Hi, we run robotics workshops in schools, and we own and mend the whole fleet. We need a small tracked robot with a six-axis servo arm and a claw, about 500 a year. Pupils drive it round an indoor course, pick pieces off the floor in front of it and put them on a shelf 250 mm high. The pieces weigh up to 100 g and are up to 40 mm across. Pupils aim badly, so the claw should open to 75 mm. The arm should reach 350 mm from its shoulder. It must hold 100 g at full stretch for 20 seconds while they line up, and carry it about for a whole run.

The course gates are 280 mm wide. There are 10° ramps, to be driven up and down with a piece in the claw, and blocks 25 mm high and 100 mm wide that the robot must straddle. 0.2 m/s is fast enough. Keep it under 3.2 kg, because children lift it on and off tables. One pack must last half an hour. Use the packs we already charge: 11.1 V, 2.2 Ah, 34 x 105 x 24 mm, with an XT60 lead. We add our own serial radio module, so leave it a socket with 5 V. The teacher needs one switch that stops every drive.

Pupils will stall the arm and strip its gears. Our technicians should be able to replace any motor in the arm with ordinary hand tools, using parts they can get anywhere.

**Design reasoning**

**1. What full stretch asks of the arm**

The worst case is the arm held level with 100 g in the claw. I estimate the arm beyond the shoulder at 0.67 kg, centred 200 mm out. The load sits 397 mm out. The shoulder therefore holds 0.67 x 9.81 x 0.20 + 0.1 x 9.81 x 0.397 = 1.7 N m. The elbow holds about 0.9 N m with the forearm level.

**2. The arm stands at the back**

The turntable is 82 mm behind the middle road wheel, and the shoulder is 41 mm ahead of the turntable. The rest of the robot is about 2.0 kg, centred 15 mm behind the middle wheel. The robot tips about the front road wheel, 88 mm ahead of the middle one.

- Base at the back: 206 kg mm holds it down against 74 from arm and load.
- Base over the middle wheel: 176 against 138. Nose down on a 10° ramp, the heights (about 85 mm for the body, 200 mm for the arm) add 57, and it tips.

**3. Drive high, battery low**

Each sprocket sits 92.5 mm up, between two raised idlers. A sprocket at the rear corner would take the knocks when the robot backs into a block. With 17 teeth at 8.8 mm pitch, 100 rpm at 12 V gives 0.25 m/s.

A 10° ramp needs 2.9 x 9.81 x sin 10° = 4.9 N. The two motors give 2 x 0.35 / 0.024 = 29 N at rated torque.

The price is wrap: the track bends only about 38° round the sprocket, under two teeth. The front idler slides 2 mm each way to keep it tight. The sprocket also hangs on the gearmotor's own shaft. Whether the track jumps teeth at a stalled motor's 1.4 / 0.024 = 58 N, and how the shaft's bearing wears, is to be tested. Another idler beside the sprocket would add wrap.

The pack lies across the hull in a pan whose underside is 30 mm up. A sloping front wall lets the pan ride over a block.

**4. Servos for six axes and a claw**

All eight servos share the standard 40.8 x 20 mm case and 25-tooth horn, so spares are easy to find. I plan on a third of stall torque for continuous work and half for short holds.

- **Shoulder:** two 2.25 N m servos, one on each side, stall at 4.5 N m. Full stretch asks 38%. A pair of 1.08 N m servos would work at 79%.
- **Elbow:** one 2.25 N m servo. Its linkage passes on 0.86 of the torque when folded and 1.34 when stretched, so the worst stall torque is 1.94 N m. A 1.08 N m servo would give 0.93 N m there, which is no margin.
- **Base:** on a 10° ramp the stretched arm's 2.0 N m about the turntable turns into 0.35 N m. The rated torque is 0.36, which leaves almost no margin on estimated weights. That hold is to be tested; if it fails, a 2.25 N m servo fits the same window. The folded arm asks far less.
- **Forearm roll and wrist pitch:** about 0.2 N m with the claw held crosswise, against 0.36 rated.
- **Wrist roll:** the load lies close to the axis and asks little.

**5. A linkage at the elbow**

A servo on the elbow axis, hung like those at the shoulder, would stand 61.5 mm out from the arm's middle. Instead it lies between the upper-arm plates and works a 30 mm crank, a 57 mm link and a 30.6 mm lever. These reach 41.5 mm out, and the forearm swings on a ball bearing at each side. The elbow bends from 41° to 143°. Stalled against the stop just past the straight end, the link carries 140 N.

**6. Separate bearings for the turntable and the forearm's roll**

The turntable is one 30 x 42 x 7 bearing. Without it, 2.0 N m of tilt would fall on a 5.9 mm servo spline. The forearm turns on a 6 mm steel shaft in two bearings. At both places the servo goes in last, through a window with 0.6 mm of play all round, and finds its own place on a horn that is already centred. The shoulder, the wrist's roll and the driven jaw hang on their servos' own output bearings.

**7. A claw for 40 mm pieces**

One servo turns one jaw, and toothed sectors turn the other. The gripping faces lean in by about 24° when shut, so they stand parallel at a gap of 45 mm. A flat-sided 40 mm piece is not squeezed out. At rated torque each jaw presses with 0.36 / 2 / 0.0505 = 3.6 N, which holds 100 g at a friction of 0.14.

**8. Power and leads**

All ten motors stalled draw about 17 A from the pack, so the fuse and the main switch are 20 A. Four 6 V converters feed two servos each. The board's sockets face the gap between the two decks, where the radio module also plugs in.

Leads run outside the forearm and pass inside the upper arm at the shoulder. They are tied down between the joints' loops, and the connectors along the way latch.

**Making, at 500 a year**

- 25 kinds of plate are laser-cut from 2 mm aluminium 5052-H32, bent where needed and anodised. One gauge and one bend radius serve them all, and no stamping dies are needed. Two millimetres also takes an M3 thread four turns deep.
- Bearing seats are reamed after cutting.
- Hubs, sleeves, plugs and posts are turned from 6061-T6, the roll shaft from stainless 303, and the roll coupling from brass.
- The forearm is sawn from 20 x 1.5 mm tube.
- The controller board is made to order.
- Servos, gearmotors, ABS link tracks, bearings, pillars and fasteners are bought.

**Assembly and service**

1. Screw the gearmotors to the side plates. Join the sides with front deck and rear plate, then add the battery pan with the board.
2. Bolt on sprockets and wheels.
3. Build the turntable, bolt it to the arm deck, hang the upper arm between the shoulder servos, then fit the base servo.
4. Build elbow head, forearm, wrist and claw as one unit. Slide it over the elbow posts and push the pivot bearings in from outside with retaining compound. No anvil can stand behind them, so they cannot be pressed. Then add the lever post and the link.
5. Screw the deck down, fit the pack, pin the tracks, then plug and tie the leads.

The pack slides back out of its pan and drops out below. Spare servos are kept with their leads already cut and crimped to length.

**Check against the brief**

- **Gates, 280 mm:** met, 241 mm over the tracks.
- **Blocks, 25 x 100 mm:** met, 29 mm under the battery straps. Axle bolts and the pan's screw heads hang lower, but at least 60 mm from the middle, outside the block.
- **Speed, 0.2 m/s:** 0.25 x 11.1 / 12 = 0.23 m/s at the pack's voltage, unloaded. Speed under load and on a nearly flat pack is to be tested; if it falls short, the gearmotors need a lower ratio than 56:1.
- **Reach, 350 mm:** met, 409 mm to the tips at the elbow's straightest.
- **Floor and 250 mm shelf:** met. The upright claw touches the floor about 100 mm ahead of the tracks, and with the upper arm upright and the forearm level, a level claw is 369 mm high.
- **Claw, 75 mm:** met, 88 mm at the tips.
- **100 g at full stretch for 20 s:** to be tested from cold, missed by a warm arm. It is above the continuous rating, so the controller sums each servo's heat and draws the arm in, after an estimated 30 s from cold and sooner when warm. A shoulder spring must take at least 0.4 of the 1.7 N m: the 1.3 left is 29% of stall, which a warm arm bears too.
- **Carrying for a whole run:** to be tested. In the folded carry pose I estimate 31% of stall at most.
- **10° ramps:** motor force met, grip and stability to be tested. The hard ABS links need a friction of tan 10° = 0.18, and 0.28 to start uphill at 1 m/s²; if they slip, they need rubber pads. With the upper arm 45° past upright I estimate that the robot would tip backwards at about 10°, so the controller stops it at upright, enough for shelf and carrying. The worst case left is the base turned aside and the claw swung back. The claw, its load and the shoulder servos then take about 24 kg mm from what holds the robot down: 2.0 x 73 + 0.77 x 6 - 24 = 127. Weight times height is about 2.0 x 85 + 0.77 x 390 = 470, so it tips at arctan (127 / 470) = 15°. The controller limits starts to 1 m/s², which on the ramp acts like a slope of 16°, so loads travel in the carry pose. It also limits a full shoulder swing to 1.2 s or more.
- **3.2 kg:** estimated at 2.6 to 2.8 kg, to be weighed.
- **Half an hour:** to be tested. At an estimated average of 25 W the pack lasts 24.4 Wh / 25 W = 59 minutes.
- **Pack, radio socket, one switch:** pack size, socket and switch met, but a safe switch-off is missed. Two answers are needed from the buyer: whether the packs hold a protection board, without which ours needs its own cut-off for a flat pack, and what the radio draws, as the 5 V regulator gives 0.1 A for it and the controller together and may have to grow. The switch is on the rear plate. With the power off the arm sinks, as it has no brakes. Lest it drop on a hand, the shoulder's spring and one at the elbow must carry most of the empty arm, yet not fling it up when it is folded; their pull and room are to be worked out, and technicians must unhook them before changing a servo.
- **Any arm motor with hand tools:** missed for three of eight. The elbow servo and the two wrist servos sit behind pivot bearings that must first be freed from their retaining compound. These bearings must go in dry. Their flanges and end screws would keep them from sliding out, but not from creeping round in their seats. A hold that hand tools can undo is to be worked out, and wear of the seats is to be tested.
- **500 a year:** met by the choice of processes. Cost is not worked out.

**An arm that still sinks and is glued**

The model below has no springs at shoulder and elbow, and glues its pivot bearings. Both hold up release.

design.py (build123d, millimetres) builds the pieces and their assembly, and ends with product, the parts list, where each made piece names the folder of its shop programs. Its other words: bodies: what moves as one, the first standing still; joins: how the copies of a body hold; joints: a tree, each at 0 in the pose drawn; loops: pins that close a linkage; couples: gears, screws, belts and cables; rolls: how it runs on the floor; cables: drawn only; order: each copy with the way it comes from, and how far; show: about six seconds of the product at work; along: threaded on before the wire is fixed; yearly: how many are made in a year; spec: the ratings, loads, sizes and flows of such a product; drives: what moves each axis; tools: tool points with their payload. Part 1 of 3:

FILE: design.py
"""Tracked robot with a six-axis servo arm and a claw. The claw's end is the front, -x; the left side faces -y."""
from collections import defaultdict
from contextlib import contextmanager
from math import acos, asin, atan2, cos, degrees, dist, hypot, pi, radians, sin, sqrt, tan

from build123d import *


# ---------------------------------------------------------------- sizes
T, BEND_R = 2, 2  # all plates, and the inside radius of all bends
SETBACK = T + BEND_R
M3, M4, POST_BORE, AXLE_BORE = 3.4, 4.5, 3.1, 4.2  # clearance holes
TAP_DRILL, THREAD_PITCH = {3: 2.5, 4: 3.3}, {3: 0.5, 4: 0.7}
PRESS, SLIP = 0.01, 0.03  # a bearing's seat is reamed this much under, or this much over where no anvil can stand behind it
EDGE = 0.3  # chamfer on turned pieces, and lead-in of seats
WASHER_T, SPACER, CLINCH_HOLE = 0.5, 2, 4.2  # M3; CLINCH_HOLE: for the shank of a self-clinching nut or standoff

# Standard servo (MG996R, and DS3225 in the same case); depths are counted down from the face of its horn
SERVO_L, SERVO_W, SERVO_NOSE = 40.8, 20, 10.2  # SERVO_NOSE: shaft to the lead's end of the case
SERVO_MID = SERVO_NOSE - SERVO_L / 2
SERVO_BOTTOM, SERVO_TOP, SERVO_BOSS, SPLINE_TOP = 44, 7.5, 5.5, 1.5
LUG_TOP, LUG_T, LUG_SPAN, LUG_PITCH = 15, 3, 54, (48.5, 10)
LUG_UNDER = LUG_TOP + LUG_T
SERVO_BOSS_D, SERVO_WINDOW = 13, (41.2, 20.4)
# Where bearings carry a joint, its servo goes on last and finds its own place on the horn: it has a wide window, M3 screws in its 4.5 lug holes,
# and no centre screw, so that its spline floats
FLOAT_WINDOW, SPLINE_FLOAT = (42, 21.2), 0.5
SPLINE_D, SPLINE_TEETH = 5.9, 25
HORN_D, HORN_T, HORN_PCD, HORN_EYE = 20, 2.5, 14, 6.5
HORN_PILOT = HORN_D + 0.1  # a recess that centres the horn
LEAD_EXIT = (SERVO_NOSE + 1, 0, -40)

# Flanged ball bearings: bore, outside, width, flange diameter, flange thickness
MF84, F623, F693, F686 = (4, 8, 3, 9.2, 0.6), (3, 10, 4, 11.5, 1), (3, 8, 4, 9.5, 0.9), (6, 13, 5, 15, 1.1)
PIVOT_SEAT = F623[1] + SLIP  # at elbow and wrist
TURNTABLE = (30, 42, 7)  # bearing 6806
CLIP = (5, 11, 0.7)  # DIN 6799 5: groove, outside, thickness

# Hull; points in a side plate are (x, height)
HULL_OUT = 73  # middle to the outside of a side plate
HULL_IN = HULL_OUT - T
HULL_TOP, FLANGE_IN = 115, 52
DECK_FRONT, DECK_REAR, DECK_HALF = -21, 126, 67
DECK_TOP = HULL_TOP + T
DECK_SCREWS = [(x, s * 58) for x in (-8.5, 114.5) for s in (1, -1)]
BROW, BROW_REAR = (-88, 88.5), -30  # the front deck's crease and rear edge
BROW_SLOPE, BROW_LENGTH = 40, 31
NOSE_SLOTS, NOSE_SLOT_L, CREASE_NOTCH = (-42, 0, 42), 34, 0.7  # one row of them lies on the crease, and reaches CREASE_NOTCH past its bend
TAIL, TAIL_SLOPE, TAIL_LENGTH = (137.5, 73.5), 43, 23
NOSE_SCREW, TAIL_LIP_SCREWS = 25, (4, 17.5)  # from the top of each slope
LIP, TAIL_LIP, LIP_SCREW = 12, 11, 7.5  # depth of the decks' side flanges, and of their screws
TRAY_FRONT, TRAY_REAR, TRAY_TOP = -82, -48, 32  # the floor under the battery
SKID_SLOPE, SKID_LENGTH, SKID_HALF = 60, 32, 63  # its front wall, which rises past the battery's top
TRAY_SCREWS = [(-83.5, 43.5), (-64.5, 43.5)]
SLOT_W, CABLE_SLOT, CABLE_SLOT_L = 3.2, (121.5, 28.5), 34
KEY_HOLE = 20  # under the base: a key reaches the four screws of its horn

# Running gear
WHEEL_D, WHEEL_PITCH, WHEEL_PCD, WHEEL_PILLAR = 37, 88, 17, 17
TRACK_MID, TRACK_W, LINK_PITCH, LINKS = 100, 41, 8.8, 76
KNUCKLE_R, GROUSER, PIN_D, PIN_L = 1.75, 2.75, 1.5, 40
AXLE_Z = WHEEL_D / 2 + KNUCKLE_R + GROUSER
FRONT_IDLER, REAR_IDLER, SPROCKET = (-115.5, 58), (134, 55.5), (48, 92.5)
WHEELS = [FRONT_IDLER, (-WHEEL_PITCH, AXLE_Z), (0, AXLE_Z), (WHEEL_PITCH, AXLE_Z), REAR_IDLER]
WHEEL_TURNS = (90, -10, 30, 10, 10)
WHEEL_FACE = WHEEL_PILLAR / 2 + T
BEARING_FACE = WHEEL_FACE + 0.15  # the flanges stand clear, so that the axle squeezes the spacer and not the balls
SPACER_L = 2 * (BEARING_FACE + MF84[4] - MF84[2])
SLEEVE_L = TRACK_MID - BEARING_FACE - MF84[4] - HULL_OUT
TAKE_UP = 2  # the front idler slides this far each way to tension the track
SPROCKET_TEETH, SPROCKET_TIP, SPROCKET_PCD, SPROCKET_PILLAR = 17, 26.5, 26, 25
SPROCKET_R = LINK_PITCH / 2 / sin(pi / SPROCKET_TEETH)
GEARBOX_D, GEARBOX_L, MOTOR_L, MOTOR_OFFSET, MOTOR_PCD = 37, 24, 31, 7, 31  # 37 mm gearmotor
SHAFT_D, SHAFT_FLAT, SHAFT_L = 6, 2.5, 21
COUPLING_D, COUPLING_START, COUPLING_SET, SPIGOT = 14, 78, 4.5, (8, 6.5, 1.8)  # SPIGOT: diameter, flats, length
COUPLING_BORE, COUPLING_THREAD = 16, (10.5, 13)  # depths; COUPLING_THREAD: tapped, drilled
COUPLING_L = TRACK_MID + SPROCKET_PILLAR / 2 - COUPLING_START
SPARE_MOTOR = (119, 55.5)

# Base and turret; points in a cheek are (forward, height)
BASE_X, BASE_TOP, BASE_HALF, BASE_FOOT = 82, 136.5, 35, 49
BASE_NOSE, BASE_FRONT, BASE_REAR = -45, -28, 34
BASE_SCREWS = [(x, s * 43) for x in (-34, 25) for s in (1, -1)]
FLOOR_Z, FLOOR_HOLE = 150, 38
CLAMP_D, CLAMP_FLATS, CLAMP_PCD, CLAMP_SEAT = 54, 47, 48, 1.5  # CLAMP_SEAT: depth of the outer race in its ring
RACE_Z = FLOOR_Z - TURNTABLE[2]
HUB_D, HUB_SEAT, DISC_SPIGOT, DISC_T = 33, 4.5, 2, 3  # hub and clamp disc share the inner race's bore
BASE_HORN = FLOOR_Z + T - SPLINE_FLOAT
BASE_PILLAR = LUG_TOP - T
ARM_OUT = 17.5  # middle to the outside of an upper-arm plate
ARM_IN = ARM_OUT - T
TURRET_OUT = ARM_OUT + LUG_TOP
SHOULDER, CHEEK_R, SHOULDER_LEAN = (41, 196.5), 23, 45

# Arm; each link has x along it, y up and z toward the right side
UPPER_ARM, CRANK_AT, CRANK, LINK, LEVER = 129, (76, 4), 30, 57, (-30.5, 2.5)
SHOULDER_TIE = (13, -8)  # a pillar between the plates keeps both horns on their splines
HEAD_IN = ARM_OUT + SPACER + F623[2] - F623[4] - T
HEAD_OUT, HEAD_FRONT = HEAD_IN + T, 23
CRANK_Z = -ARM_IN - LUG_TOP
LINK_Z = CRANK_Z - T - SPACER - (F693[2] - F693[4] - T)
POST_D, POST_NOSE, POST_L = 9, 4.7, -CRANK_Z + T + SPACER - HEAD_OUT  # carries the link on the head; its nose bears on the inner race alone
LEVER_LOBE = 4.8  # the roll servo mount's flange reaches so far round the post's screw, and doubles the cheek there
ROLL_Y, ROLL_HORN = 19, -6
MOUNT_X, MOUNT_OUT = ROLL_HORN - LUG_TOP, HEAD_IN - 0.1
MOUNT_STOP = 8  # this edge lands flat on both upper-arm plates, 1.5 degrees past the elbow's straight end
MOUNT_SCREWS = [(-27.5, 19.5), (-27.5, 9.5)]
ROLL_HUB_X = ROLL_HORN + SPLINE_FLOAT
ROLL_HUB_D, ROLL_HUB_L, ROLL_HUB_LIP, ROLL_HUB_SET, ROLL_SHAFT_START, COLLAR_D = 23, 7.5, 1, 4, -4.5, 8
ROLL_BLOCK = (18, 26, 12)  # holds the second bearing, behind the head's front wall: height, width, thickness
BLOCK_X, BLOCK_SCREWS = HEAD_FRONT - T - ROLL_BLOCK[2], [(y, z) for y in (-5.5, 5.5) for z in (-9.5, 9.5)]
CLIP_X, CLIP_GROOVE = BLOCK_X - F686[4] - 1, 0.8  # leaves the shaft 0.3 of end play
TUBE_D, TUBE_WALL, TUBE_START, TUBE_L = 20, 1.5, 30, 96
TUBE_SCREW, TUBE_SCREW_TURN = 7.5, -125
PLUG_D, PLUG_L, PLUG_SET, FORK_PCD = TUBE_D - 2 * TUBE_WALL - 0.15, 16, 10.5, 10
FORK_BACK, FORK_END, FORK_HALF, WRIST = 129, 191, 13, 172
CRADLE_IN, TAB = SERVO_W / 2 + 2.5, 8.5
FORK_LEFT = -CRADLE_IN - T - LUG_TOP
FORK_RIGHT = CRADLE_IN + T + SPACER + F623[2] - F623[4]
HAND = (25, 25)  # the wrist-roll horn, from the pitch axis

# Claw; x runs from the wrist-roll horn to the tips
JAW_X, JAW_MODULE, JAW_TEETH, JAW_BACKLASH = 29.5, 2, 14, 0.2  # module 2 for the laser
JAW_Y = JAW_MODULE * JAW_TEETH / 2
JAW_Z, CLAW_PILLAR = -19, 8
PALM_Z = JAW_Z + LUG_TOP - WASHER_T - CLAW_PILLAR - T
PALM_SCREWS = [(9.5, 19.5), (9.5, -19.5)]
FINGER_SCREWS, FINGER_TIES, FINGERS = [(55.5, 14.5), (62.5, 14.5)], [(69.5, 12.5), (86, 4.6)], 4

# Electrics on the cross tray
TRAY_MID = (TRAY_FRONT + TRAY_REAR) / 2
TRAY_PILLARS = [(x, y) for x in (-12.5, 12.5) for y in (-63, 63)]
BOARD_W, BOARD_L, BOARD_CORNER, BOARD_T, BOARD_PILLAR = 60, 134, 2, 1.6, 40
BOARD_SHIFT = 13  # brings the rear edge, with all sockets, under the gap between the two decks
BOARD_SCREWS = [(x - BOARD_SHIFT, y) for x, y in TRAY_PILLARS]
SERVO_HEADERS = [8.8 * (k - 3.5) for k in range(8)]  # y of each three-pin header
SERVO_PADS, PIN_PITCH = BOARD_W / 2 - 4.1, 2.54
MOTOR_SOCKETS, INLET, RADIO_SOCKET, SWITCH_PADS = (-41, 41), -55.5, 55.5, [(-10.5, -60), (-16.5, -60)]
XT60, XT60_PITCH = (15.5, 8.2, 8), 7.2  # what stands out of its socket: width, thickness, length
BATTERY, PAD_T, STRAPS, STRAP = (34, 105, 24), 2, (-28, 28), (10, 1)  # STRAP: width, thickness
BATTERY_Y, BATTERY_PLAY = 5.5, 0.5  # the pack lies to the right, between two buffers, and leaves its leads a lane 12 wide at its left end
BUFFER, GUARD = (13, 8, 20), (5.5, 7.5, 38)  # GUARD: a sleeve on the pillar beside that lane; bore, outside, length
SWITCH_AT, SWITCH_HOLE, SWITCH_TAGS = (TAIL_LENGTH / 2, 32), (19.2, 12.9), (-3.5, 3.5)  # on the rear plate
POWER_WIRE, WIRE_CLIPS = 3, [(-12, 47), (65, 47)]  # the switch's leads, inside the left side plate
PLUG, SOCKET, CONNECTOR_L = (7.9, 2.6, 14), (9, 3.6, 14), 20  # servo plug and its socket: width, thickness, length

# The arm's harness
WIRE_D, LEAD_LANE, ARM_WRAP, TRUNK_WRAP = 1.2, 4, 5.5, 8  # spiral wrap round three leads, and round all eight
TIE = (2.5, 0.8)  # width, thickness
FORK_TIE, ARM_TIE, SHOULDER_LOOP_TIE = (144, -11, 4), (76, 17.4, 6.4), (30.5, 8.3, 6.6)  # x, y, and the width of plate that the tie goes round
TUBE_TIE, TUBE_CONNECTORS = 68, 108  # along the forearm
TIE_MOUNT, TIE_BRIDGE = (16, 16, 3), (8, 1)  # on the base servo's lid, over the base's axis; TIE_BRIDGE: width, thickness
DECK_WEB = 2 * (CABLE_SLOT[1] + 0.6) - CABLE_SLOT_L  # between the deck's two rear slots; the last tie goes round it
CLAMP_WALL, CONNECTOR_CLAMP_X, LEAD_CLAMP_X = 1.5, 99, 62  # under the arm deck

YAW, LIFT, BEND, ROLL, PITCH, TWIST = 4, 7, 47, 4, -45.5, 0
BEND_RANGE = 41, 143
CARRY = 77, 120  # lift and bend in which a load is driven about: the forearm points down, and the claw hangs before the nose


# ---------------------------------------------------------------- sketch helpers
def polar(r, angle, centre=(0, 0)):
    return centre[0] + r * cos(radians(angle)), centre[1] + r * sin(radians(angle))


def ring(d, count, start=0, centre=(0, 0)):
    return [polar(d / 2, start + k * 360 / count, centre) for k in range(count)]


def lug_holes(shaft=(0, 0), angle=0):
    """A servo's four lug holes; angle: the way its lead's end points."""
    return [polar(s * LUG_PITCH[1] / 2, angle + 90, polar(SERVO_MID + e * LUG_PITCH[0] / 2, angle, shaft)) for e in (1, -1) for s in (1, -1)]


def horn_holes(centre=(0, 0), start=45):
    return ring(HORN_PCD, 4, start, centre)


def down_slope(top, heading, along, depth):
    """A point beside a sloping deck: so far along it, and so deep under its face."""
    return polar(depth, heading + (90 if cos(radians(heading)) < 0 else -90), polar(along, heading, top))


def outline(*corners, r=1.5):
    """A polygon with round corners, each (x, y) or (x, y, radius)."""
    with BuildSketch() as sketch:
        with BuildLine():
            FilletPolyline(*[c[:2] for c in corners], radius=[c[2] if len(c) > 2 else r for c in corners], close=True)
        make_face()
    return sketch.sketch


def both_sides(*corners):
    """The corners, and their mirror image about the x axis."""
    return [*corners, *[(c[0], -c[1], *c[2:]) for c in reversed(corners)]]


def holes(d, *points):
    with Locations(*points):
        Circle(d / 2, mode=Mode.SUBTRACT)


def slots(length, width, angle, *points):
    with Locations(*points):
        SlotOverall(length, width, rotation=angle, mode=Mode.SUBTRACT)


def window(*corners, r=1.5):
    add(outline(*corners, r=r), mode=Mode.SUBTRACT)


def servo_seat(shaft, angle, floating=False):
    """Window and lug holes for a standard servo; for a floating one they are tapped M3."""
    with Locations(polar(SERVO_MID, angle, shaft)):
        RectangleRounded(*(FLOAT_WINDOW if floating else SERVO_WINDOW), 1, rotation=angle, mode=Mode.SUBTRACT)
    holes(3 if floating else M4, *lug_holes(shaft, angle))


def horn_seat(centre=(0, 0), start=45):
    """Holes for a 25-tooth disc horn: four M3 on a 14 mm circle."""
    holes(HORN_EYE, centre)
    holes(M3, *horn_holes(centre, start))


def bend(start, end, onward, toward, angle=90):
    """Bends the sheet at an edge of its inside face. It ran on along onward, and turns toward toward."""
    start, end, toward = Vector(start), Vector(end), Vector(toward)
    section = Face(Wire.make_polygon([start, end, end - toward * T, start - toward * T]))
    revolve(section, Axis(start + toward * BEND_R, Vector(onward).cross(toward)), angle)


BROW_HEADING, TAIL_HEADING = 180 + BROW_SLOPE, -TAIL_SLOPE
BROW_SCREWS = [(x, BROW[1] - LIP_SCREW) for x in (-38, -72)] + [down_slope(BROW, BROW_HEADING, NOSE_SCREW, LIP_SCREW)]
TAIL_SCREWS = [down_slope(TAIL, TAIL_HEADING, along, LIP_SCREW) for along in TAIL_LIP_SCREWS]
MOTOR_SCREWS = ring(MOTOR_PCD, 6, 0, polar(MOTOR_OFFSET, 270, SPROCKET))
CLAMP_SCREWS = ring(CLAMP_PCD, 4, 45)
EAR_HOLE = (123.5, 107.5)


# ---------------------------------------------------------------- hull
def side_plate(hand):
    """The wall lies from z = 0 to hand * T, and its top flange turns the other way."""
    top = HULL_TOP - SETBACK
    with BuildPart() as plate:
        with BuildSketch():
            add(outline((DECK_FRONT, top, 0), (DECK_FRONT, 108.5, 1), (-12, 107, 1.2), (-33, BROW[1], 5), (*BROW, 4), (-112, 68.5, 5), (-122, 67, 7),
                        (-128, 56, 7), (-88, 12, 9), (-72, 24.5, 10), (-60.5, 28.5, 10), (-26, 28.5, 10), (-16, 24.5, 10), (0, 11.5, 9), (16, 24.5, 10),
                        (26, 28.5, 10), (63, 28.5, 10), (75, 23.5, 10), (89, 12, 8), (146, 42, 8), (154, 57, 4), (134, 76, 6), (121, 76.5, 10),
                        (92, 78, 5), (85, 92, 4), (103, 103.5, 12), (127, 103.5, 3), (129, 108, 3), (DECK_REAR, top, 0)))
            window((-47.5, 69.5), (8, 69.5), (13.5, 54.5), (-46, 54.5), r=4)
            window((23.5, 67.5), (66, 67.5), (71, 53), (28, 53), r=4)
            window((-5, 105), (24, 105), (20, 96), (-14, 94), r=2)
            slots(25, 6.5, 90, (17.5, 79.5))
            slots(12.5, 9, 0, *[(x, 36.5) for x, _ in WHEELS[1:4]])
            holes(AXLE_BORE, *WHEELS[1:])
            slots(AXLE_BORE + 2 * TAKE_UP, AXLE_BORE, 0, FRONT_IDLER)
            holes(12.5, SPROCKET, SPARE_MOTOR)
            holes(M3, *MOTOR_SCREWS, *BROW_SCREWS, *TAIL_SCREWS, *TRAY_SCREWS, EAR_HOLE, (22, 42))
            spare_centre = polar(MOTOR_OFFSET, 180, SPARE_MOTOR)
            holes(M3, *ring(MOTOR_PCD, 6, 30, spare_centre), *ring(23, 2, 90, SPARE_MOTOR), polar(12, 180, spare_centre), polar(10, 200, SPARE_MOTOR))
        extrude(amount=hand * T)
        bend((DECK_FRONT, top, 0), (DECK_REAR, top, 0), (0, 1, 0), (0, 0, -hand))
        with BuildSketch(Plane((0, HULL_TOP, hand * HULL_IN * -1), (1, 0, 0), (0, -hand, 0))):
            add(outline((DECK_FRONT, HULL_IN - BEND_R, 0), (DECK_FRONT, FLANGE_IN, 3), (DECK_REAR, FLANGE_IN, 3), (DECK_REAR, HULL_IN - BEND_R, 0)))
            holes(CLINCH_HOLE, *DECK_SCREWS[::2])
        extrude(amount=hand * T)
    return plate.part


def make_left_side_plate():
    return side_plate(1)


def make_right_side_plate():
    return side_plate(-1)


def make_arm_deck():
    with BuildPart() as deck:
        with BuildSketch():
            add(outline(*both_sides((DECK_FRONT, DECK_HALF), (DECK_REAR, DECK_HALF))))
            holes(M3, *DECK_SCREWS, *[(BASE_X + x, y) for x, y in BASE_SCREWS])
            holes(M3, *both_sides((-8, 35), (20.5, 35), (20.5, 59), *[(x, y) for x in (-1.5, 14) for y in (39, 53.5)]))
            slots(80, SLOT_W, 90, (3.5, 0))
            slots(13, SLOT_W, 0, (16.5, -18), *[(35.5, y) for y in (-15.5, 0, 33)])
            slots(20, SLOT_W, 90, (34.5, -33))
            slots(CABLE_SLOT_L, SLOT_W, 90, *both_sides(CABLE_SLOT))
            holes(KEY_HOLE, (BASE_X, 0))
            with Locations((17, 10)):  # seat for a 9 g servo
                RectangleRounded(12.5, 23, 1, mode=Mode.SUBTRACT)
                SlotCenterToCenter(29.5, 2.2, rotation=90, mode=Mode.SUBTRACT)
        extrude(amount=T)
    return deck.part


def lips(start, end, screws, depth=LIP, hole=CLINCH_HOLE):
    """Two flanges turned down from a plate whose top is z = 0, to lie inside the side plates."""
    for side in (1, -1):
        edge = side * (HULL_IN - SETBACK)
        bend((start, edge, -T), (end, edge, -T), (0, side, 0), (0, 0, -1))
        with BuildSketch(Plane.XZ.offset(side * HULL_IN)) as lip:
            add(outline((start, -SETBACK, 0), (start, -depth), (end, -depth), (end, -SETBACK, 0)))
            holes(hole, *[(x, -LIP_SCREW) for x in screws])
        extrude(lip.sketch, -side * T)


def crease_notches(x):
    with Locations(*[(x, y) for y in NOSE_SLOTS]):
        Rectangle(2 * CREASE_NOTCH, NOSE_SLOT_L, mode=Mode.SUBTRACT)


def sloping_plate():
    """The front deck's nose, with its crease on x = 0."""
    start, half = SETBACK * tan(radians(BROW_SLOPE / 2)), HULL_IN - SETBACK
    with BuildPart() as nose:
        with BuildSketch():
            add(outline(*both_sides((-start, half - 3, 0), (-6, half - 3, 0.9), (-6, half - 1.9, 0), (-8, half - 1.9, 0), (-8, half, 0), (-BROW_LENGTH, half, 0))))
            crease_notches(-start)
            slots(NOSE_SLOT_L, SLOT_W, 90, *[(-24, y) for y in NOSE_SLOTS])
            slots(49, SLOT_W, 90, *both_sides((-16, 32)))
        extrude(amount=-T)
        lips(-BROW_LENGTH, -8, [-NOSE_SCREW])
    return nose.part


def make_front_deck():
    start, half = SETBACK * tan(radians(BROW_SLOPE / 2)), HULL_IN - SETBACK
    length = BROW_REAR - BROW[0]
    with BuildPart() as deck:
        with BuildSketch():
            add(outline(*both_sides((length, half, 0), (6, half, 0), (6, half - 3, 0.9), (start, half - 3, 0))))
            crease_notches(start)
            slots(49, SLOT_W, 90, *both_sides((13, 32), (44, 32)))
        extrude(amount=-T)
        lips(6, length, [x - BROW[0] for x, _ in BROW_SCREWS[:2]])
        ends = [3 - half, *[y + end * NOSE_SLOT_L / 2 for y in NOSE_SLOTS for end in (-1, 1)], half - 3]
        for left, right in zip(ends[::2], ends[1::2]):
            bend((start, left, -T), (start, right, -T), (-1, 0, 0), (0, 0, -1), BROW_SLOPE)
        add(Rot(0, -BROW_SLOPE, 0) * sloping_plate())
    return deck.part


def make_rear_plate():
    with BuildPart() as plate:
        with BuildSketch():
            Rectangle(TAIL_LENGTH, 2 * (HULL_IN - SETBACK), align=(Align.MIN, Align.CENTER))
            slots(49, SLOT_W, 90, (7.5, -32), (15.5, -32))
            with Locations(SWITCH_AT):
                RectangleRounded(*SWITCH_HOLE, 0.3, rotation=90, mode=Mode.SUBTRACT)
        extrude(amount=-T)
        lips(0, TAIL_LENGTH, TAIL_LIP_SCREWS, TAIL_LIP, M3)
    return plate.part


def make_cross_tray():  # a pan round the battery
    front, rear, gap = TRAY_FRONT - TRAY_MID, TRAY_REAR - TRAY_MID, STRAP[0] / 2 + 2
    screws = [(x - TRAY_MID, z - TRAY_TOP) for x, z in TRAY_SCREWS]
    root, (ear_x, ear_z), rim = front + 3, screws[0], LIP - LIP_SCREW
    with BuildPart() as tray:
        with BuildSketch():
            Rectangle(rear - front, 2 * (HULL_IN - SETBACK))
            holes(M3, *TRAY_PILLARS)
        extrude(amount=-T)
        for side in (1, -1):
            edge = side * (HULL_IN - SETBACK)
            bend((root, edge, 0), (rear, edge, 0), (0, side, 0), (0, 0, 1))
            with BuildSketch(Plane.XZ.offset(side * HULL_IN)):
                add(outline((root, BEND_R, 0), (root, ear_z - rim), (ear_x - rim, ear_z - rim), (ear_x - rim, ear_z + rim), (rear, ear_z + rim), (rear, BEND_R, 0)))
                holes(CLINCH_HOLE, *screws)
            extrude(amount=-side * T)
        for start, end in ((-SKID_HALF, STRAPS[0] - gap), (STRAPS[0] + gap, STRAPS[1] - gap), (STRAPS[1] + gap, SKID_HALF)):  # the straps pass between
            bend((front, start, 0), (front, end, 0), (-1, 0, 0), (0, 0, 1), SKID_SLOPE)
        with BuildSketch(Pos(front, 0, BEND_R) * Rot(0, SKID_SLOPE, 0) * Pos(0, 0, -BEND_R)):
            add(outline(*both_sides((0, SKID_HALF, 0), (-SKID_LENGTH, SKID_HALF, 3))))
        extrude(amount=T, dir=(-sin(radians(SKID_SLOPE)), 0, -cos(radians(SKID_SLOPE))))
    return tray.part


def make_controller_board():
    with BuildPart() as board:
        with BuildSketch():
            RectangleRounded(BOARD_W, BOARD_L, BOARD_CORNER)
            holes(3.2, *BOARD_SCREWS)
            holes(2, *SWITCH_PADS)
        extrude(amount=BOARD_T)
    return board.part


# ---------------------------------------------------------------- running gear
def make_wheel_disc():
    with BuildPart() as disc:
        with BuildSketch():
            Circle(WHEEL_D / 2)
            holes(MF84[1] - PRESS, (0, 0))
            holes(M3, *ring(WHEEL_PCD, 3))
            for angle in (60, 180, 300):
                SlotArc(Edge.make_circle(12, start_angle=angle - 15, end_angle=angle + 15), 5, mode=Mode.SUBTRACT)
        extrude(amount=T)
    return disc.part


def turned(*profile):
    """Revolves (radius, z) corners about z, in the part being built."""
    with BuildSketch(Plane.XZ) as half:
        Polygon(*profile, align=None)
    revolve(half.sketch, Axis.Z)


def bore(d, start, end, point=False, at=(0, 0)):
    """A drilled hole along z; point: it is blind, and ends in the drill's point."""
    tip = end + (d / 2 / tan(radians(59)) * (1 if end > start else -1) if point else 0)
    with BuildSketch(Plane((*at, 0), (1, 0, 0), (0, -1, 0))) as half:
        Polygon((0, start), (d / 2, start), (d / 2, end), (0, tip), align=None)
    revolve(half.sketch, Axis((*at, 0), (0, 0, 1)), mode=Mode.SUBTRACT)


def cross_hole(d, z, angle, start, end):
    """A hole across z, at an angle from x, between two radii."""
    with BuildSketch(Plane((*polar(start, angle), z), z_dir=(*polar(1, angle), 0))) as mouth:
        Circle(d / 2)
    extrude(mouth.sketch, end - start, mode=Mode.SUBTRACT)


def make_wheel_spacer():  # holds the two inner races apart
    with BuildPart() as spacer:
        turned((0, 0), (3 - EDGE, 0), (3, EDGE), (3, SPACER_L - EDGE), (3 - EDGE, SPACER_L), (0, SPACER_L))
        bore(AXLE_BORE, 0, SPACER_L)
    return spacer.part


def make_axle_sleeve():
    with BuildPart() as sleeve:
        turned((0, 0), (5 - EDGE, 0), (5, EDGE), (5, SLEEVE_L - 2.3), (2.7, SLEEVE_L), (0, SLEEVE_L))
        bore(AXLE_BORE, 0, SLEEVE_L)
    return sleeve.part


def pin_run(step):
    """The track pins from the front road wheel, over idlers and sprocket, to the rear road wheel, and the length of that run."""
    r = hypot(WHEEL_D / 2 + KNUCKLE_R, LINK_PITCH / 2)
    wheels = [(WHEELS[1], r), (FRONT_IDLER, r), (SPROCKET, SPROCKET_R), (REAR_IDLER, r), (WHEELS[3], r)]
    lean = degrees(asin(LINK_PITCH / 2 / r))
    normals = [degrees(atan2(b[1] - a[1], b[0] - a[0]) + acos((ra - rb) / dist(a, b))) % 360 for (a, ra), (b, rb) in zip(wheels, wheels[1:])]
    normals = [270 - lean, *normals, 270 + lean]
    path = [polar(radius, a - (a - b) % 360 * k / 60, centre) for (centre, radius), a, b in zip(wheels, normals, normals[1:]) for k in range(61)]
    pins = [path[0]]
    for a, b in zip(path, path[1:]):
        while dist(pins[-1], b) >= step:
            way, off = (Vector(b) - Vector(a)).normalized(), Vector(a) - Vector(pins[-1])
            a = tuple(Vector(a) + way * (sqrt(step**2 - off.dot(off) + off.dot(way) ** 2) - off.dot(way)))[:2]
            pins.append(a)
    return pins, (len(pins) - 1) * step + dist(pins[-1], path[-1])


def track_pins():
    """All pins of one track, clockwise. The play of the knuckles takes up what the pitch leaves."""
    flat = round(2 * WHEEL_PITCH / LINK_PITCH) + 1
    step = pin_run(LINK_PITCH)[1] / (LINKS - flat)
    return pin_run(step)[0][:LINKS - flat] + [(WHEEL_PITCH + LINK_PITCH * (0.5 - k), GROUSER) for k in range(flat)]


TRACK_PINS = track_pins()
SEATED = max(TRACK_PINS, key=lambda pin: pin[1])
SPROCKET_PHASE = degrees(atan2(SEATED[1] - SPROCKET[1], SEATED[0] - SPROCKET[0]))


def sprocket_disc():
    """Teeth, windows and pillar holes."""
    pitch, seat = 360 / SPROCKET_TEETH, KNUCKLE_R + 0.12
    with BuildSketch() as disc:
        with BuildLine():
            for k in range(SPROCKET_TEETH):
                at = SPROCKET_PHASE + k * pitch
                pin, next_pin = polar(SPROCKET_R, at), polar(SPROCKET_R, at + pitch)
                ThreePointArc(*[polar(seat, at + turn, pin) for turn in (245, 180, 115)])
                Polyline(polar(seat, at + 115, pin), *[polar(SPROCKET_TIP, at + pitch / 2 + turn) for turn in (-2, 2)], polar(seat, at + pitch + 245, next_pin))
        make_face()
        holes(M3, *ring(SPROCKET_PCD, 3, 30))
        with BuildSketch(mode=Mode.PRIVATE) as segment:
            Circle(19)
            split(bisect_by=Plane.YZ.offset(11))
            fillet(segment.vertices().group_by(Axis.X)[0], 2)
        with PolarLocations(0, 3, 90):
            add(segment.sketch, mode=Mode.SUBTRACT)
    return disc.sketch


def make_outer_sprocket_disc():
    with BuildPart() as disc:
        extrude(sprocket_disc(), T)
        with BuildSketch():
            Circle(SPIGOT[0] / 2 + 0.1)
            Rectangle(SPIGOT[1] + 0.2, COUPLING_D, mode=Mode.INTERSECT)  # flats
        extrude(amount=T, mode=Mode.SUBTRACT)
    return disc.part


def make_inner_sprocket_disc():
    with BuildPart() as disc:
        extrude(sprocket_disc(), T)
        bore(COUPLING_D + 0.2, 0, T)
    return disc.part


def make_sprocket_coupling():
    r, spigot, end = COUPLING_D / 2 - 0.05, SPIGOT[0] / 2, COUPLING_L + SPIGOT[2]
    with BuildPart() as coupling:
        turned((0, 0), (r - EDGE, 0), (r, EDGE), (r, COUPLING_L - EDGE), (r - EDGE, COUPLING_L), (spigot, COUPLING_L), (spigot, end - EDGE), (spigot - EDGE, end), (0, end))
        with BuildSketch(Plane.XY.offset(COUPLING_L)):
            Rectangle(COUPLING_D, COUPLING_D)
            Rectangle(SPIGOT[1], COUPLING_D, mode=Mode.SUBTRACT)
        extrude(amount=SPIGOT[2], mode=Mode.SUBTRACT)
        bore(SHAFT_D, 0, COUPLING_BORE, point=True)  # for the gearmotor's 6 mm shaft
        bore(4, end, end - COUPLING_THREAD[0])
        bore(TAP_DRILL[4], end, end - COUPLING_THREAD[1], point=True)
        cross_hole(4, COUPLING_SET, 0, 0, COUPLING_D / 2)
    return coupling.part


# ---------------------------------------------------------------- base and turret
def make_base_housing():
    top, low = BASE_TOP - DECK_TOP, SETBACK
    with BuildPart() as housing:
        with BuildSketch(Plane.XY.offset(top)):
            add(outline(*both_sides((BASE_FRONT, BASE_HALF - SETBACK, 0), (BASE_REAR, BASE_HALF - SETBACK, 0))))
            horn_seat()
        extrude(amount=-T)
        for side in (1, -1):
            edge = side * (BASE_HALF - SETBACK)
            for start, end in ((BASE_FRONT, 13), (20, BASE_REAR)):
                bend((start, edge, top - T), (end, edge, top - T), (0, side, 0), (0, 0, -1))
            with BuildSketch(Plane.XZ.offset(-side * BASE_HALF)):
                add(outline((BASE_NOSE, low, 0), (BASE_NOSE, 9, 2), (BASE_FRONT - 2, top - 1, 0.6), (BASE_FRONT - 2, top - 6, 0.9),
                            (BASE_FRONT, top - 6, 0.9), (BASE_FRONT, top - SETBACK, 0), (BASE_REAR, top - SETBACK, 0), (BASE_REAR, low, 0)))
                holes(M3, (-35, 10.5))
            extrude(amount=side * T)
            bend((BASE_NOSE, side * BASE_HALF, low), (BASE_REAR, side * BASE_HALF, low), (0, 0, -1), (0, side, 0))
            with BuildSketch():
                root, toe = side * (BASE_HALF + BEND_R), side * BASE_FOOT
                add(outline((BASE_NOSE, root, 0), (BASE_NOSE + 5, toe, 3), (BASE_REAR - 2, toe, 3), (BASE_REAR, root, 0)))
                holes(M3, *BASE_SCREWS)
            extrude(amount=T)
    return housing.part


def horn_bores(start, end, centre):
    """Four holes for a horn's screws, round a centre hole."""
    with BuildSketch(Plane.XY.offset(start)) as pattern:
        Circle(centre / 2)
        with Locations(*horn_holes()):
            Circle(M3 / 2)
    extrude(pattern.sketch, end - start, mode=Mode.SUBTRACT)


def make_turntable_hub():
    seat, r = RACE_Z - BASE_TOP, (TURNTABLE[0] + PRESS) / 2  # a light press in bearing 6806
    top = seat + HUB_SEAT
    with BuildPart() as hub:
        turned((0, 0), (HUB_D / 2 - EDGE, 0), (HUB_D / 2, EDGE), (HUB_D / 2, seat), (r, seat), (r, top - 0.5), (r - 0.5, top), (0, top))
        horn_bores(0, top, HORN_EYE)
    return hub.part


def recess(d, mouth, floor):
    """A bored seat with a lead-in, from z = mouth to z = floor."""
    lead = mouth + (EDGE if floor > mouth else -EDGE)
    with BuildSketch(Plane.XZ) as half:
        Polygon((0, mouth), (d / 2 + EDGE, mouth), (d / 2, lead), (d / 2, floor), (0, floor), align=None)
    revolve(half.sketch, Axis.Z, mode=Mode.SUBTRACT)


def make_clamp_disc():  # clamps the inner race and centres the horn on it
    r, spigot = HUB_D / 2, TURNTABLE[0] / 2 - 0.02
    with BuildPart() as disc:
        turned((0, -DISC_SPIGOT), (spigot - EDGE, -DISC_SPIGOT), (spigot, EDGE - DISC_SPIGOT), (spigot, 0), (r, 0), (r, DISC_T - EDGE), (r - EDGE, DISC_T), (0, DISC_T))
        recess(HORN_PILOT, DISC_T, BASE_HORN - FLOOR_Z)
        horn_bores(-DISC_SPIGOT, DISC_T, HORN_EYE)
    return disc.part


def clamp_ring_blank():
    r, top = CLAMP_D / 2, T + CLAMP_SEAT
    with BuildPart() as blank:
        turned((0, 0), (r - EDGE, 0), (r, EDGE), (r, top - EDGE), (r - EDGE, top), (0, top))
        recess(TURNTABLE[1], top, T)  # H7, for bearing 6806
        bore(FLOOR_HOLE, 0, top)
    return blank.part


def make_clamp_ring():
    with BuildPart() as clamp:
        add(clamp_ring_blank())
        with BuildSketch():
            Rectangle(CLAMP_FLATS, CLAMP_FLATS)
            holes(M3, *CLAMP_SCREWS)
        extrude(amount=T + CLAMP_SEAT, mode=Mode.INTERSECT)
    return clamp.part


def make_base_servo_plate():
    with BuildPart() as plate:
        with BuildSketch():
            add(outline(*both_sides((21, 21), (-21, 21), (-27, 14), (-40, 12)), r=3))
            servo_seat((0, 0), 0, floating=True)
            holes(M3, *CLAMP_SCREWS)
        extrude(amount=T)
    return plate.part


def make_turret():
    """x forward, y up from the floor that the robot stands on."""
    front, rear, low = 34, -25, FLOOR_Z + SETBACK
    with BuildPart() as turret:
        with BuildSketch(Plane.XZ.offset(-FLOOR_Z)):
            add(outline(*both_sides((front, TURRET_OUT - SETBACK, 0), (rear, TURRET_OUT - SETBACK, 0))))
            holes(FLOOR_HOLE, (0, 0))
            holes(M3, *CLAMP_SCREWS)
        extrude(amount=-T)
        for side in (1, -1):
            edge = side * (TURRET_OUT - SETBACK)
            for start, end in ((rear, -8), (14.5, front)):
                bend((start, FLOOR_Z + T, edge), (end, FLOOR_Z + T, edge), (0, 0, side), (0, 1, 0))
            with BuildSketch(Plane.XY.offset(side * TURRET_OUT)):
                add(outline((front, low, 0), (*polar(CHEEK_R + 1, -63, SHOULDER), 0), (*SHOULDER, 0), (*polar(CHEEK_R - 0.1, 140, SHOULDER), 0), (-11.5, 170, 3), (-18, 170, 3),
                            (-27, 160.5, 3), (-27, 156, 2), (rear, low, 0)))
                with Locations(SHOULDER):
                    Circle(CHEEK_R)
                servo_seat(SHOULDER, SHOULDER_LEAN)
                holes(M3, (-17.5, 165), (10, 189.5), *[polar(18, angle, SHOULDER) for angle in (100, -20, -50)])
                slots(12, 3.5, SHOULDER_LEAN, (-1, 173))
            extrude(amount=-side * T)
    return turret.part


# ---------------------------------------------------------------- arm
def make_upper_arm_plate():
    with BuildPart() as plate:
        with BuildSketch():
            add(outline((-13, -13, 12), (9, -15, 10), (22, -22, 12), (34, -22.5, 20), (102, -17.5, 10), (110, -15.5, 2), (112, -12, 3), (121, -10.5, 10),
                        (UPPER_ARM + 11, -11, 10), (UPPER_ARM + 11, 10, 10), (127, 11.5, 5), (118, 19.5, 4), (81, 20.5, 15), (55, 15.5, 20), (26, 10.5, 30), (-13, 13, 12)))
            horn_seat()
            servo_seat(CRANK_AT, 180)
            holes(CLINCH_HOLE, (UPPER_ARM, 0))
            holes(M3, SHOULDER_TIE, (102.5, -11.5), (28, -16))
            holes(6.5, (30.5, 2), (49, 4))
            window((34.5, -16), (60, -13.5), (59.5, -6.5), (34.5, -8.5), r=1)
            slots(8, 2.6, 0, (114, 15.3))
            holes(8, (107, 21.5))  # lets the lever's nut by at the elbow's straight end
        extrude(amount=T)
    return plate.part


def make_crank():
    with BuildPart() as crank:
        with BuildSketch():
            add(outline(*both_sides((0, 6.5, 0), (CRANK + 5, 4.5, 4))))
            Circle(HORN_D / 2 + 1)
            horn_seat(start=0)
            holes(CLINCH_HOLE, (CRANK, 0))
        extrude(amount=T)
    return crank.part


def make_elbow_link():
    with BuildPart() as link:
        with BuildSketch():
            add(outline((0, 4, 0), (10, 4.5, 10), (29.5, 9, 15), (47, 9, 12), (LINK, 4, 0), (LINK, 0, 0), (48, 3.5, 8), (30, 3.8, 15), (6, -2.5, 0), (0, -2.5, 0)))
            with Locations((0, 0), (LINK, 0)):
                Circle(6)
            holes(F693[1] - PRESS, (0, 0), (LINK, 0))
        extrude(amount=T)
    return link.part


def lead_in(part, d, *faces):
    """Chamfers the mouths of the seats of diameter d, in the faces at these z."""
    mouths = [edge for edge in part.edges().filter_by(GeomType.CIRCLE) if abs(2 * edge.radius - d) < 1e-4 and any(abs(edge.arc_center.Z - z) < 1e-4 for z in faces)]
    chamfer(mouths, EDGE)


def make_elbow_head():
    """The elbow's axis is z."""
    root, low, high = HEAD_FRONT - SETBACK, 6, 29
    with BuildPart() as head:
        with BuildSketch(Plane.YZ.offset(HEAD_FRONT)):
            add(outline(*both_sides((low, HEAD_OUT - SETBACK, 0), (high, HEAD_OUT - SETBACK, 0))))
            holes(F686[1] - PRESS, (ROLL_Y, 0))
            holes(M3, *[(ROLL_Y + y, z) for y, z in BLOCK_SCREWS])
        extrude(amount=-T)
        for side in (1, -1):
            edge = side * (HEAD_OUT - SETBACK)
            bend((HEAD_FRONT - T, low, edge), (HEAD_FRONT - T, high, edge), (0, 0, side), (-1, 0, 0))
            with BuildSketch(Plane.XY.offset(side * HEAD_IN)):
                add(outline((root, high, 0), (10, high, 4), (0, 35, 5), (-26, 35, 3), (-30.5, 29, 2), (-39, 28.5, 4), (-38.5, 7, 5), (-33, -3.5, 4), (-22, 1.5, 1.5),
                            (-21.5, -3, 2), (-16, -7, 4), (-8, -7, 2), (2.5, -12.5, 8), (14.5, low, 3), (root, low, 0)))
                holes(PIVOT_SEAT, (0, 0))
                for d, at in ((10, (10, 18)), (8, (0, 11.5)), (5.5, (-10.5, 9)), (M3, (-19, 9)), (M3, (-17.5, 0)), (M3, (-34.5, 24)), (M3, LEVER)):
                    holes(d, at)
                holes(M3, *MOUNT_SCREWS)
                window((-3, 26.5), (-20.5, 26.5), (-20.5, 18.5), (-3, 18.5), r=1)
                slots(9, 2.8, 90, (-34.5, 14.5))
            extrude(amount=side * T)
        lead_in(head, PIVOT_SEAT, HEAD_OUT, -HEAD_OUT)
    return head.part


def make_lever_post():  # z = 0 bears on the head's cheek
    r = POST_D / 2
    with BuildPart() as post:
        turned((0, 0), (r - EDGE, 0), (r, EDGE), (r, POST_L - 3), (POST_NOSE / 2, POST_L), (0, POST_L))
        bore(POST_BORE, 0, POST_L)
    return post.part


def make_roll_servo_mount():
    edge, low, high, back = MOUNT_OUT - SETBACK, MOUNT_STOP, 26, MOUNT_X - BEND_R
    with BuildPart() as mount:
        with BuildSketch(Plane.YZ.offset(MOUNT_X)):
            add(outline(*both_sides((1.5, 9), (low - 1.5, 10), (low, 13, 1), (low, edge, 0), (high, edge, 0), (high, edge - 1.5, 0.9), (high + 2, edge - 1.5, 0.9),
                                    (high + 2, edge + 1, 1), (61, edge + 1, 3), (66, edge - 3, 3))))
            servo_seat((ROLL_Y, 0), 180, floating=True)
            slots(7, 2.8, 0, *both_sides((60, 11.5)))
        extrude(amount=T)
        for side in (1, -1):
            bend((MOUNT_X, low, side * edge), (MOUNT_X, high, side * edge), (0, 0, side), (-1, 0, 0))
            with BuildSketch(Plane.XY.offset(side * MOUNT_OUT)):
                add(outline((back, high, 0), (-32.5, high), (-32.5, 9, 2), (LEVER[0] - LEVER_LOBE, 6, 2), (LEVER[0] - LEVER_LOBE, LEVER[1] - LEVER_LOBE, 4.5),
                            (-29, LEVER[1] - LEVER_LOBE, 3), (back, 1, 2), (back, low, 0)))
                holes(CLINCH_HOLE, *MOUNT_SCREWS, LEVER)
            extrude(amount=-side * T)
    return mount.part


def make_roll_bearing_block():  # one bore takes its own bearing and the back of the front wall's
    with BuildPart() as block:
        with BuildSketch():
            Rectangle(*ROLL_BLOCK[:2])
            holes(F686[1] - PRESS, (0, 0))
            holes(3, *BLOCK_SCREWS)
        extrude(amount=ROLL_BLOCK[2])
        chamfer([edge for edge in block.edges().filter_by(GeomType.CIRCLE) if edge.radius > 3], EDGE)
    return block.part


def make_roll_coupling():  # z = 0 bears on the horn
    r = ROLL_HUB_D / 2
    with BuildPart() as coupling:
        turned((0, -ROLL_HUB_LIP), (r - EDGE, -ROLL_HUB_LIP), (r, EDGE - ROLL_HUB_LIP), (r, ROLL_HUB_L - EDGE), (r - EDGE, ROLL_HUB_L), (0, ROLL_HUB_L))
        recess(HORN_PILOT, -ROLL_HUB_LIP, 0)
        recess(SHAFT_D, ROLL_HUB_L, 0)
        horn_bores(0, ROLL_HUB_L, SHAFT_D)
        cross_hole(4, ROLL_HUB_SET, 0, 0, r)
    return coupling.part


ROLL_COLLAR = (HEAD_FRONT + F686[4] - ROLL_SHAFT_START, TUBE_START - ROLL_SHAFT_START)
ROLL_SHAFT_L = ROLL_COLLAR[1] + PLUG_L - 1
ROLL_FLATS = [(0, 6), (ROLL_COLLAR[1] + 4, ROLL_SHAFT_L)]
ROLL_GROOVE = CLIP_X - ROLL_SHAFT_START
ROLL_THREAD = 7.5, 10  # tapped, drilled


def roll_shaft_blank():
    r, collar = SHAFT_D / 2 - 0.008, COLLAR_D / 2  # g6, for two bearings F686
    with BuildPart() as blank:
        turned((0, 0), (r - EDGE, 0), (r, EDGE), (r, ROLL_COLLAR[0]), (collar, ROLL_COLLAR[0]), (collar, ROLL_COLLAR[1]), (r, ROLL_COLLAR[1]),
               (r, ROLL_SHAFT_L - EDGE), (r - EDGE, ROLL_SHAFT_L), (0, ROLL_SHAFT_L))
    return blank.part


def make_roll_shaft():
    """Collar and clip hold it in its bearings; a screw in its end draws the plug against the collar."""
    with BuildPart() as shaft:
        add(roll_shaft_blank())
        with BuildSketch(Plane.XY.offset(ROLL_GROOVE)):  # for clip DIN 6799 5
            Circle(SHAFT_D / 2)
            holes(CLIP[0], (0, 0))
        extrude(amount=CLIP_GROOVE, mode=Mode.SUBTRACT)
        bore(3, ROLL_SHAFT_L, ROLL_SHAFT_L - ROLL_THREAD[0])
        bore(TAP_DRILL[3], ROLL_SHAFT_L, ROLL_SHAFT_L - ROLL_THREAD[1], point=True)
        for start, end in ROLL_FLATS:  # for the set screws
            with Locations((SHAFT_FLAT, 0, start)):
                Box(1, SHAFT_D, end - start, align=(Align.MIN, Align.CENTER, Align.MIN), mode=Mode.SUBTRACT)
    return shaft.part


def make_forearm_tube():
    with BuildPart() as tube:
        with BuildSketch():
            Circle(TUBE_D / 2)
            holes(TUBE_D - 2 * TUBE_WALL, (0, 0))
        extrude(amount=TUBE_L)
        for z in (TUBE_SCREW, TUBE_L - TUBE_SCREW):
            cross_hole(M3, z, 0, -TUBE_D, TUBE_D)
    return tube.part


def tube_plug(length):
    r = PLUG_D / 2
    turned((0, 0), (r - 0.5, 0), (r, 0.5), (r, length - 0.5), (r - 0.5, length), (0, length))


def make_elbow_plug():
    with BuildPart() as plug:
        tube_plug(PLUG_L)
        recess(SHAFT_D, 0, PLUG_L)
        cross_hole(3, TUBE_SCREW, 0, -PLUG_D, PLUG_D)
        cross_hole(4, PLUG_SET, 90, 0, PLUG_D)
    return plug.part


WRIST_PLUG_SCREW = FORK_BACK - TUBE_START - TUBE_L + TUBE_SCREW
PLUG_THREAD = 7, 9.5  # tapped, drilled


def make_wrist_plug():  # z = 0 bears on the fork
    with BuildPart() as plug:
        tube_plug(PLUG_L)
        cross_hole(TAP_DRILL[3], WRIST_PLUG_SCREW, 0, -PLUG_D, PLUG_D)
        for angle in (0, 180):
            cross_hole(3, WRIST_PLUG_SCREW, angle, PLUG_D / 2 - PLUG_THREAD[0], PLUG_D)
        for point in ring(FORK_PCD, 2, 90):
            bore(3, 0, PLUG_THREAD[0], at=point)
            bore(TAP_DRILL[3], 0, PLUG_THREAD[1], point=True, at=point)
    return plug.part

FORK_SCREWS = ring(FORK_PCD, 2, TUBE_SCREW_TURN + 90)


def make_wrist_fork():
    root = FORK_BACK + SETBACK
    with BuildPart() as fork:
        with BuildSketch(Plane.YZ.offset(FORK_BACK)):
            with Locations((0, (FORK_LEFT + FORK_RIGHT) / 2)):
                Rectangle(2 * FORK_HALF, FORK_RIGHT - FORK_LEFT - 2 * SETBACK)
            holes(M3, *FORK_SCREWS)
        extrude(amount=T)
        for side, z in ((-1, FORK_LEFT), (1, FORK_RIGHT)):
            edge = z - side * SETBACK
            bend((FORK_BACK + T, -FORK_HALF, edge), (FORK_BACK + T, FORK_HALF, edge), (0, 0, side), (1, 0, 0))
            with BuildSketch(Plane.XY.offset(z)):
                add(outline(*both_sides((root, FORK_HALF, 0), (FORK_END, FORK_HALF, 3))))
                if side < 0:
                    servo_seat((WRIST, 0), 0)
                else:
                    holes(PIVOT_SEAT, (WRIST, 0))
                    window(*both_sides((139, 9), (160, 9)), r=4)
            extrude(amount=-side * T)
        lead_in(fork, PIVOT_SEAT, FORK_RIGHT)
    return fork.part


CRADLE_LUGS = lug_holes((HAND[1], 0), 0)


def cradle(side, tab_face):
    """A plate beside the wrist-roll servo, with two tabs for its lugs; tab_face: the x of their outside."""
    root = tab_face - SETBACK
    low, high = HAND[1] + SERVO_MID - SERVO_WINDOW[0] / 2, HAND[1] + SERVO_MID + SERVO_WINDOW[0] / 2
    with BuildPart() as part:
        with BuildSketch(Plane.XY.offset(side * CRADLE_IN)):
            add(outline((root, low - TAB, 0), (-11, low - TAB, 6), (-11, 12, 10), (root - 5, high + TAB, 3), (root, high + TAB, 0), (root, high, 0), (root - 1, high, 0.9),
                        (root - 1, 12), (11, 6, 6), (11, -3, 3), (root - 1, low + 2, 0.9), (root - 1, low, 0.9), (root, low, 0)))
            if side < 0:
                horn_seat(start=0)
            else:
                holes(CLINCH_HOLE, (0, 0))
        extrude(amount=side * T)
        for start, end in ((low - TAB, low), (high, high + TAB)):
            bend((root, start, side * CRADLE_IN), (root, end, side * CRADLE_IN), (1, 0, 0), (0, 0, -side))
            with BuildSketch(Plane.YZ.offset(tab_face)):
                edge = side * (CRADLE_IN - BEND_R)
                add(outline((start, edge, 0), (start, -edge), (end, -edge), (end, edge, 0)))
                holes(M3, *CRADLE_LUGS)
            extrude(amount=-T)
    return part.part


def make_driven_cradle():
    return cradle(-1, HAND[0] - LUG_TOP + T)


def make_idle_cradle():
    return cradle(1, HAND[0] - LUG_UNDER)


# ---------------------------------------------------------------- claw
def make_claw_bracket():
    root, inner, outer = PALM_Z + BEND_R, 13.5, 26
    with BuildPart() as bracket:
        with BuildSketch(Plane.YZ):
            add(outline((outer, root, 0), (outer, root + 5, 3), (7, 11, 6), (-7, 11, 6), (-outer, root + 5, 3), (-outer, root, 0)))
            horn_seat()
        extrude(amount=T)
        for side in (1, -1):
            bend((T, side * inner, root), (T, side * outer, root), (0, 0, -1), (1, 0, 0))
            with BuildSketch(Plane.XY.offset(PALM_Z)):
                add(outline((SETBACK, side * inner, 0), (13.5, side * inner), (13.5, side * outer), (SETBACK, side * outer, 0)))
                holes(M3, *PALM_SCREWS)
            extrude(amount=-T)
    return bracket.part


CLAW_LUGS = lug_holes((JAW_X, JAW_Y), 90)


def make_palm():
    with BuildPart() as palm:
        with BuildSketch():
            add(outline((5, 13.5), (5, 26), (15, 27), (19, 32.5, 3), (37, 32.5, 3), (41.5, 22, 3), (41.5, 11), (45, 8), (45, -8), (41.5, -11), (41.5, -18, 3), (36, -27, 3),
                        (19, -27, 3), (5, -26), (5, -13.5), (14, -13.5), (14, 13.5)))
            holes(SERVO_BOSS_D + 0.2, (JAW_X, JAW_Y))  # centres the servo by its boss, and so sets the mesh of the jaws
            holes(CLINCH_HOLE, (JAW_X, -JAW_Y))
            holes(M3, *PALM_SCREWS, *CLAW_LUGS, *both_sides((41.3, 4)), (18, 25.5))
        extrude(amount=T)
    return palm.part


def jaw_arm(first_tooth, teeth):
    """The arm of the jaw on +y, about its pivot, with involute teeth that face the other jaw."""
    pitch_r, pitch = JAW_Y, 360 / JAW_TEETH
    base, tip, root = pitch_r * cos(radians(20)), pitch_r + 0.85 * JAW_MODULE, pitch_r - 1.15 * JAW_MODULE
    involute = lambda r: degrees(tan(acos(base / r)) - acos(base / r))
    half = lambda r: pitch / 4 - degrees(JAW_BACKLASH / 2 / pitch_r) + involute(pitch_r) - involute(r)
    with BuildSketch() as arm:
        with Locations((-JAW_X, -JAW_Y)):
            add(outline((JAW_X, 6, 0), (40, 8.5, 3), (47, 10), (57, 10.8, 3), (66.5, 10.8, 2), (66.5, 18.5, 2), (58, 20.5, 10), (46, 25.5, 5), (38, 24, 5), (JAW_X, 25, 0)))
        Circle(root)
        for k in range(teeth):
            at = first_tooth - k * pitch
            with BuildLine():
                for s in (1, -1):
                    Line(polar(root - 1, at + s * half(base) * 0.8), polar(base, at + s * half(base)))
                    ThreePointArc(*[polar(r, at + s * half(r)) for r in (base, (base + tip) / 2, tip)])
                Line(*[polar(tip, at + s * half(tip)) for s in (1, -1)])
                Line(*[polar(root - 1, at + s * half(base) * 0.8) for s in (1, -1)])
            make_face()
        holes(9.5, (17, 4))
        holes(M3, *[(x - JAW_X, y - JAW_Y) for x, y in FINGER_SCREWS])
    return arm.sketch


def make_driven_jaw():
    with BuildPart() as jaw:
        with BuildSketch():
            add(jaw_arm(-90 + 360 / JAW_TEETH, 5))
            horn_seat()
        extrude(amount=T)
    return jaw.part


def make_idle_jaw():
    with BuildPart() as jaw:
        with BuildSketch():
            add(jaw_arm(-90 + 180 / JAW_TEETH, 4))
            holes(F623[1] - PRESS, (0, 0))
        extrude(amount=T)
    return jaw.part


def make_finger():
    """In the claw's coordinates, for the jaw on +y."""
    grip = [(47.5, 6.5), (54.5, 7.5), (61, 9.5), (67.5, 7), (74, 4.5), (82, 0.2), (93, 0.2)]  # the tips of the serrations follow this line
    serrations = []
    for a, b in zip(grip, grip[1:]):
        count = round(dist(a, b) / 3.5)
        for k in range(2 * count):
            x, y = (a[i] + (b[i] - a[i]) * k / (2 * count) for i in (0, 1))
            serrations.append((x, y + 1.2 * (k % 2), 0))
    with BuildPart() as finger:
        with BuildSketch():
            add(outline(*serrations, (*grip[-1], 0), (92, 3.5), (86.5, 8.5, 5), (70, 17.5, 10), (53, 22.5, 1), (52, 13.5, 4), (47.5, 10, 1)))
            holes(M3, *FINGER_SCREWS, *FINGER_TIES)
        extrude(amount=T)
    return finger.part


# ---------------------------------------------------------------- bought parts
def cylinder(d, start, end, at=(0, 0), mode=Mode.ADD):
    with Locations((*at, (start + end) / 2)):
        Cylinder(d / 2, abs(end - start), mode=mode)


def hexagon(flats, start, end, mode=Mode.ADD):
    with BuildSketch(Plane.XY.offset(start)) as section:
        RegularPolygon(flats / 2, 6, major_radius=False)
    extrude(section.sketch, end - start, mode=mode)


def make_cap_screw(d, length):  # ISO 4762
    head, key = {3: (5.5, 2.5), 4: (7, 3)}[d]
    with BuildPart() as screw:
        turned((0, -length), (d / 2, -length), (d / 2, 0), (head / 2, 0), (head / 2, d - 0.3), (head / 2 - 0.3, d), (0, d))
        hexagon(key, 0.45 * d, d, Mode.SUBTRACT)
    return screw.part


def make_button_screw(d, length):  # ISO 7380
    r, height, key = 0.95 * d, 0.55 * d, {3: 2, 4: 2.5}[d]
    with BuildPart() as screw:
        turned((0, -length), (d / 2, -length), (d / 2, 0), (r, 0), (r, 0.3), (0.8 * r, 0.67 * height), (0.45 * r, height), (0, height))
        hexagon(key, 0.35 * height, height, Mode.SUBTRACT)
    return screw.part


def make_set_screw(length):  # ISO 4026 M4
    with BuildPart() as screw:
        turned((0, -length), (1.5, -length), (2, 0.5 - length), (2, 0), (0, 0))
        hexagon(2, -1.6, 0, Mode.SUBTRACT)
    return screw.part


def make_nut(d, height, collar=0):
    flats = {3: 5.5, 4: 7}[d]
    with BuildPart() as nut:
        hexagon(flats, 0, height)
        if collar:
            cylinder(flats - 0.4, height, height + collar)
        cylinder(d, 0, height + collar, mode=Mode.SUBTRACT)
    return nut.part


def make_clinch_nut():
    with BuildPart() as nut:
        cylinder(6.3, 0, 1.5)
        cylinder(CLINCH_HOLE, -0.9, 0)
        cylinder(3, -0.9, 1.5, mode=Mode.SUBTRACT)
    return nut.part


def make_washer(hole, d, thickness):
    with BuildPart() as washer:
        cylinder(d, 0, thickness)
        cylinder(hole, 0, thickness, mode=Mode.SUBTRACT)
    return washer.part


def make_clip():  # DIN 6799
    groove, outside, thickness = CLIP
    with BuildPart() as clip:
        add(make_washer(groove, outside, thickness))
        Box(outside, 0.82 * groove, thickness, align=(Align.MIN, Align.CENTER, Align.MIN), mode=Mode.SUBTRACT)
    return clip.part


def make_pillar(d, length):
    with BuildPart() as pillar:
        hexagon({3: 4.75, 4: 6}[d], 0, length)
        cylinder(d, 0, length, mode=Mode.SUBTRACT)
    return pillar.part


LINK_WEB = (KNUCKLE_R + 0.3, LINK_PITCH - KNUCKLE_R - 0.3)
PIN_KNUCKLES, FREE_KNUCKLES = [(3.2, 9.8), (17.2, TRACK_W / 2)], [(0, 3), (10, 17)]
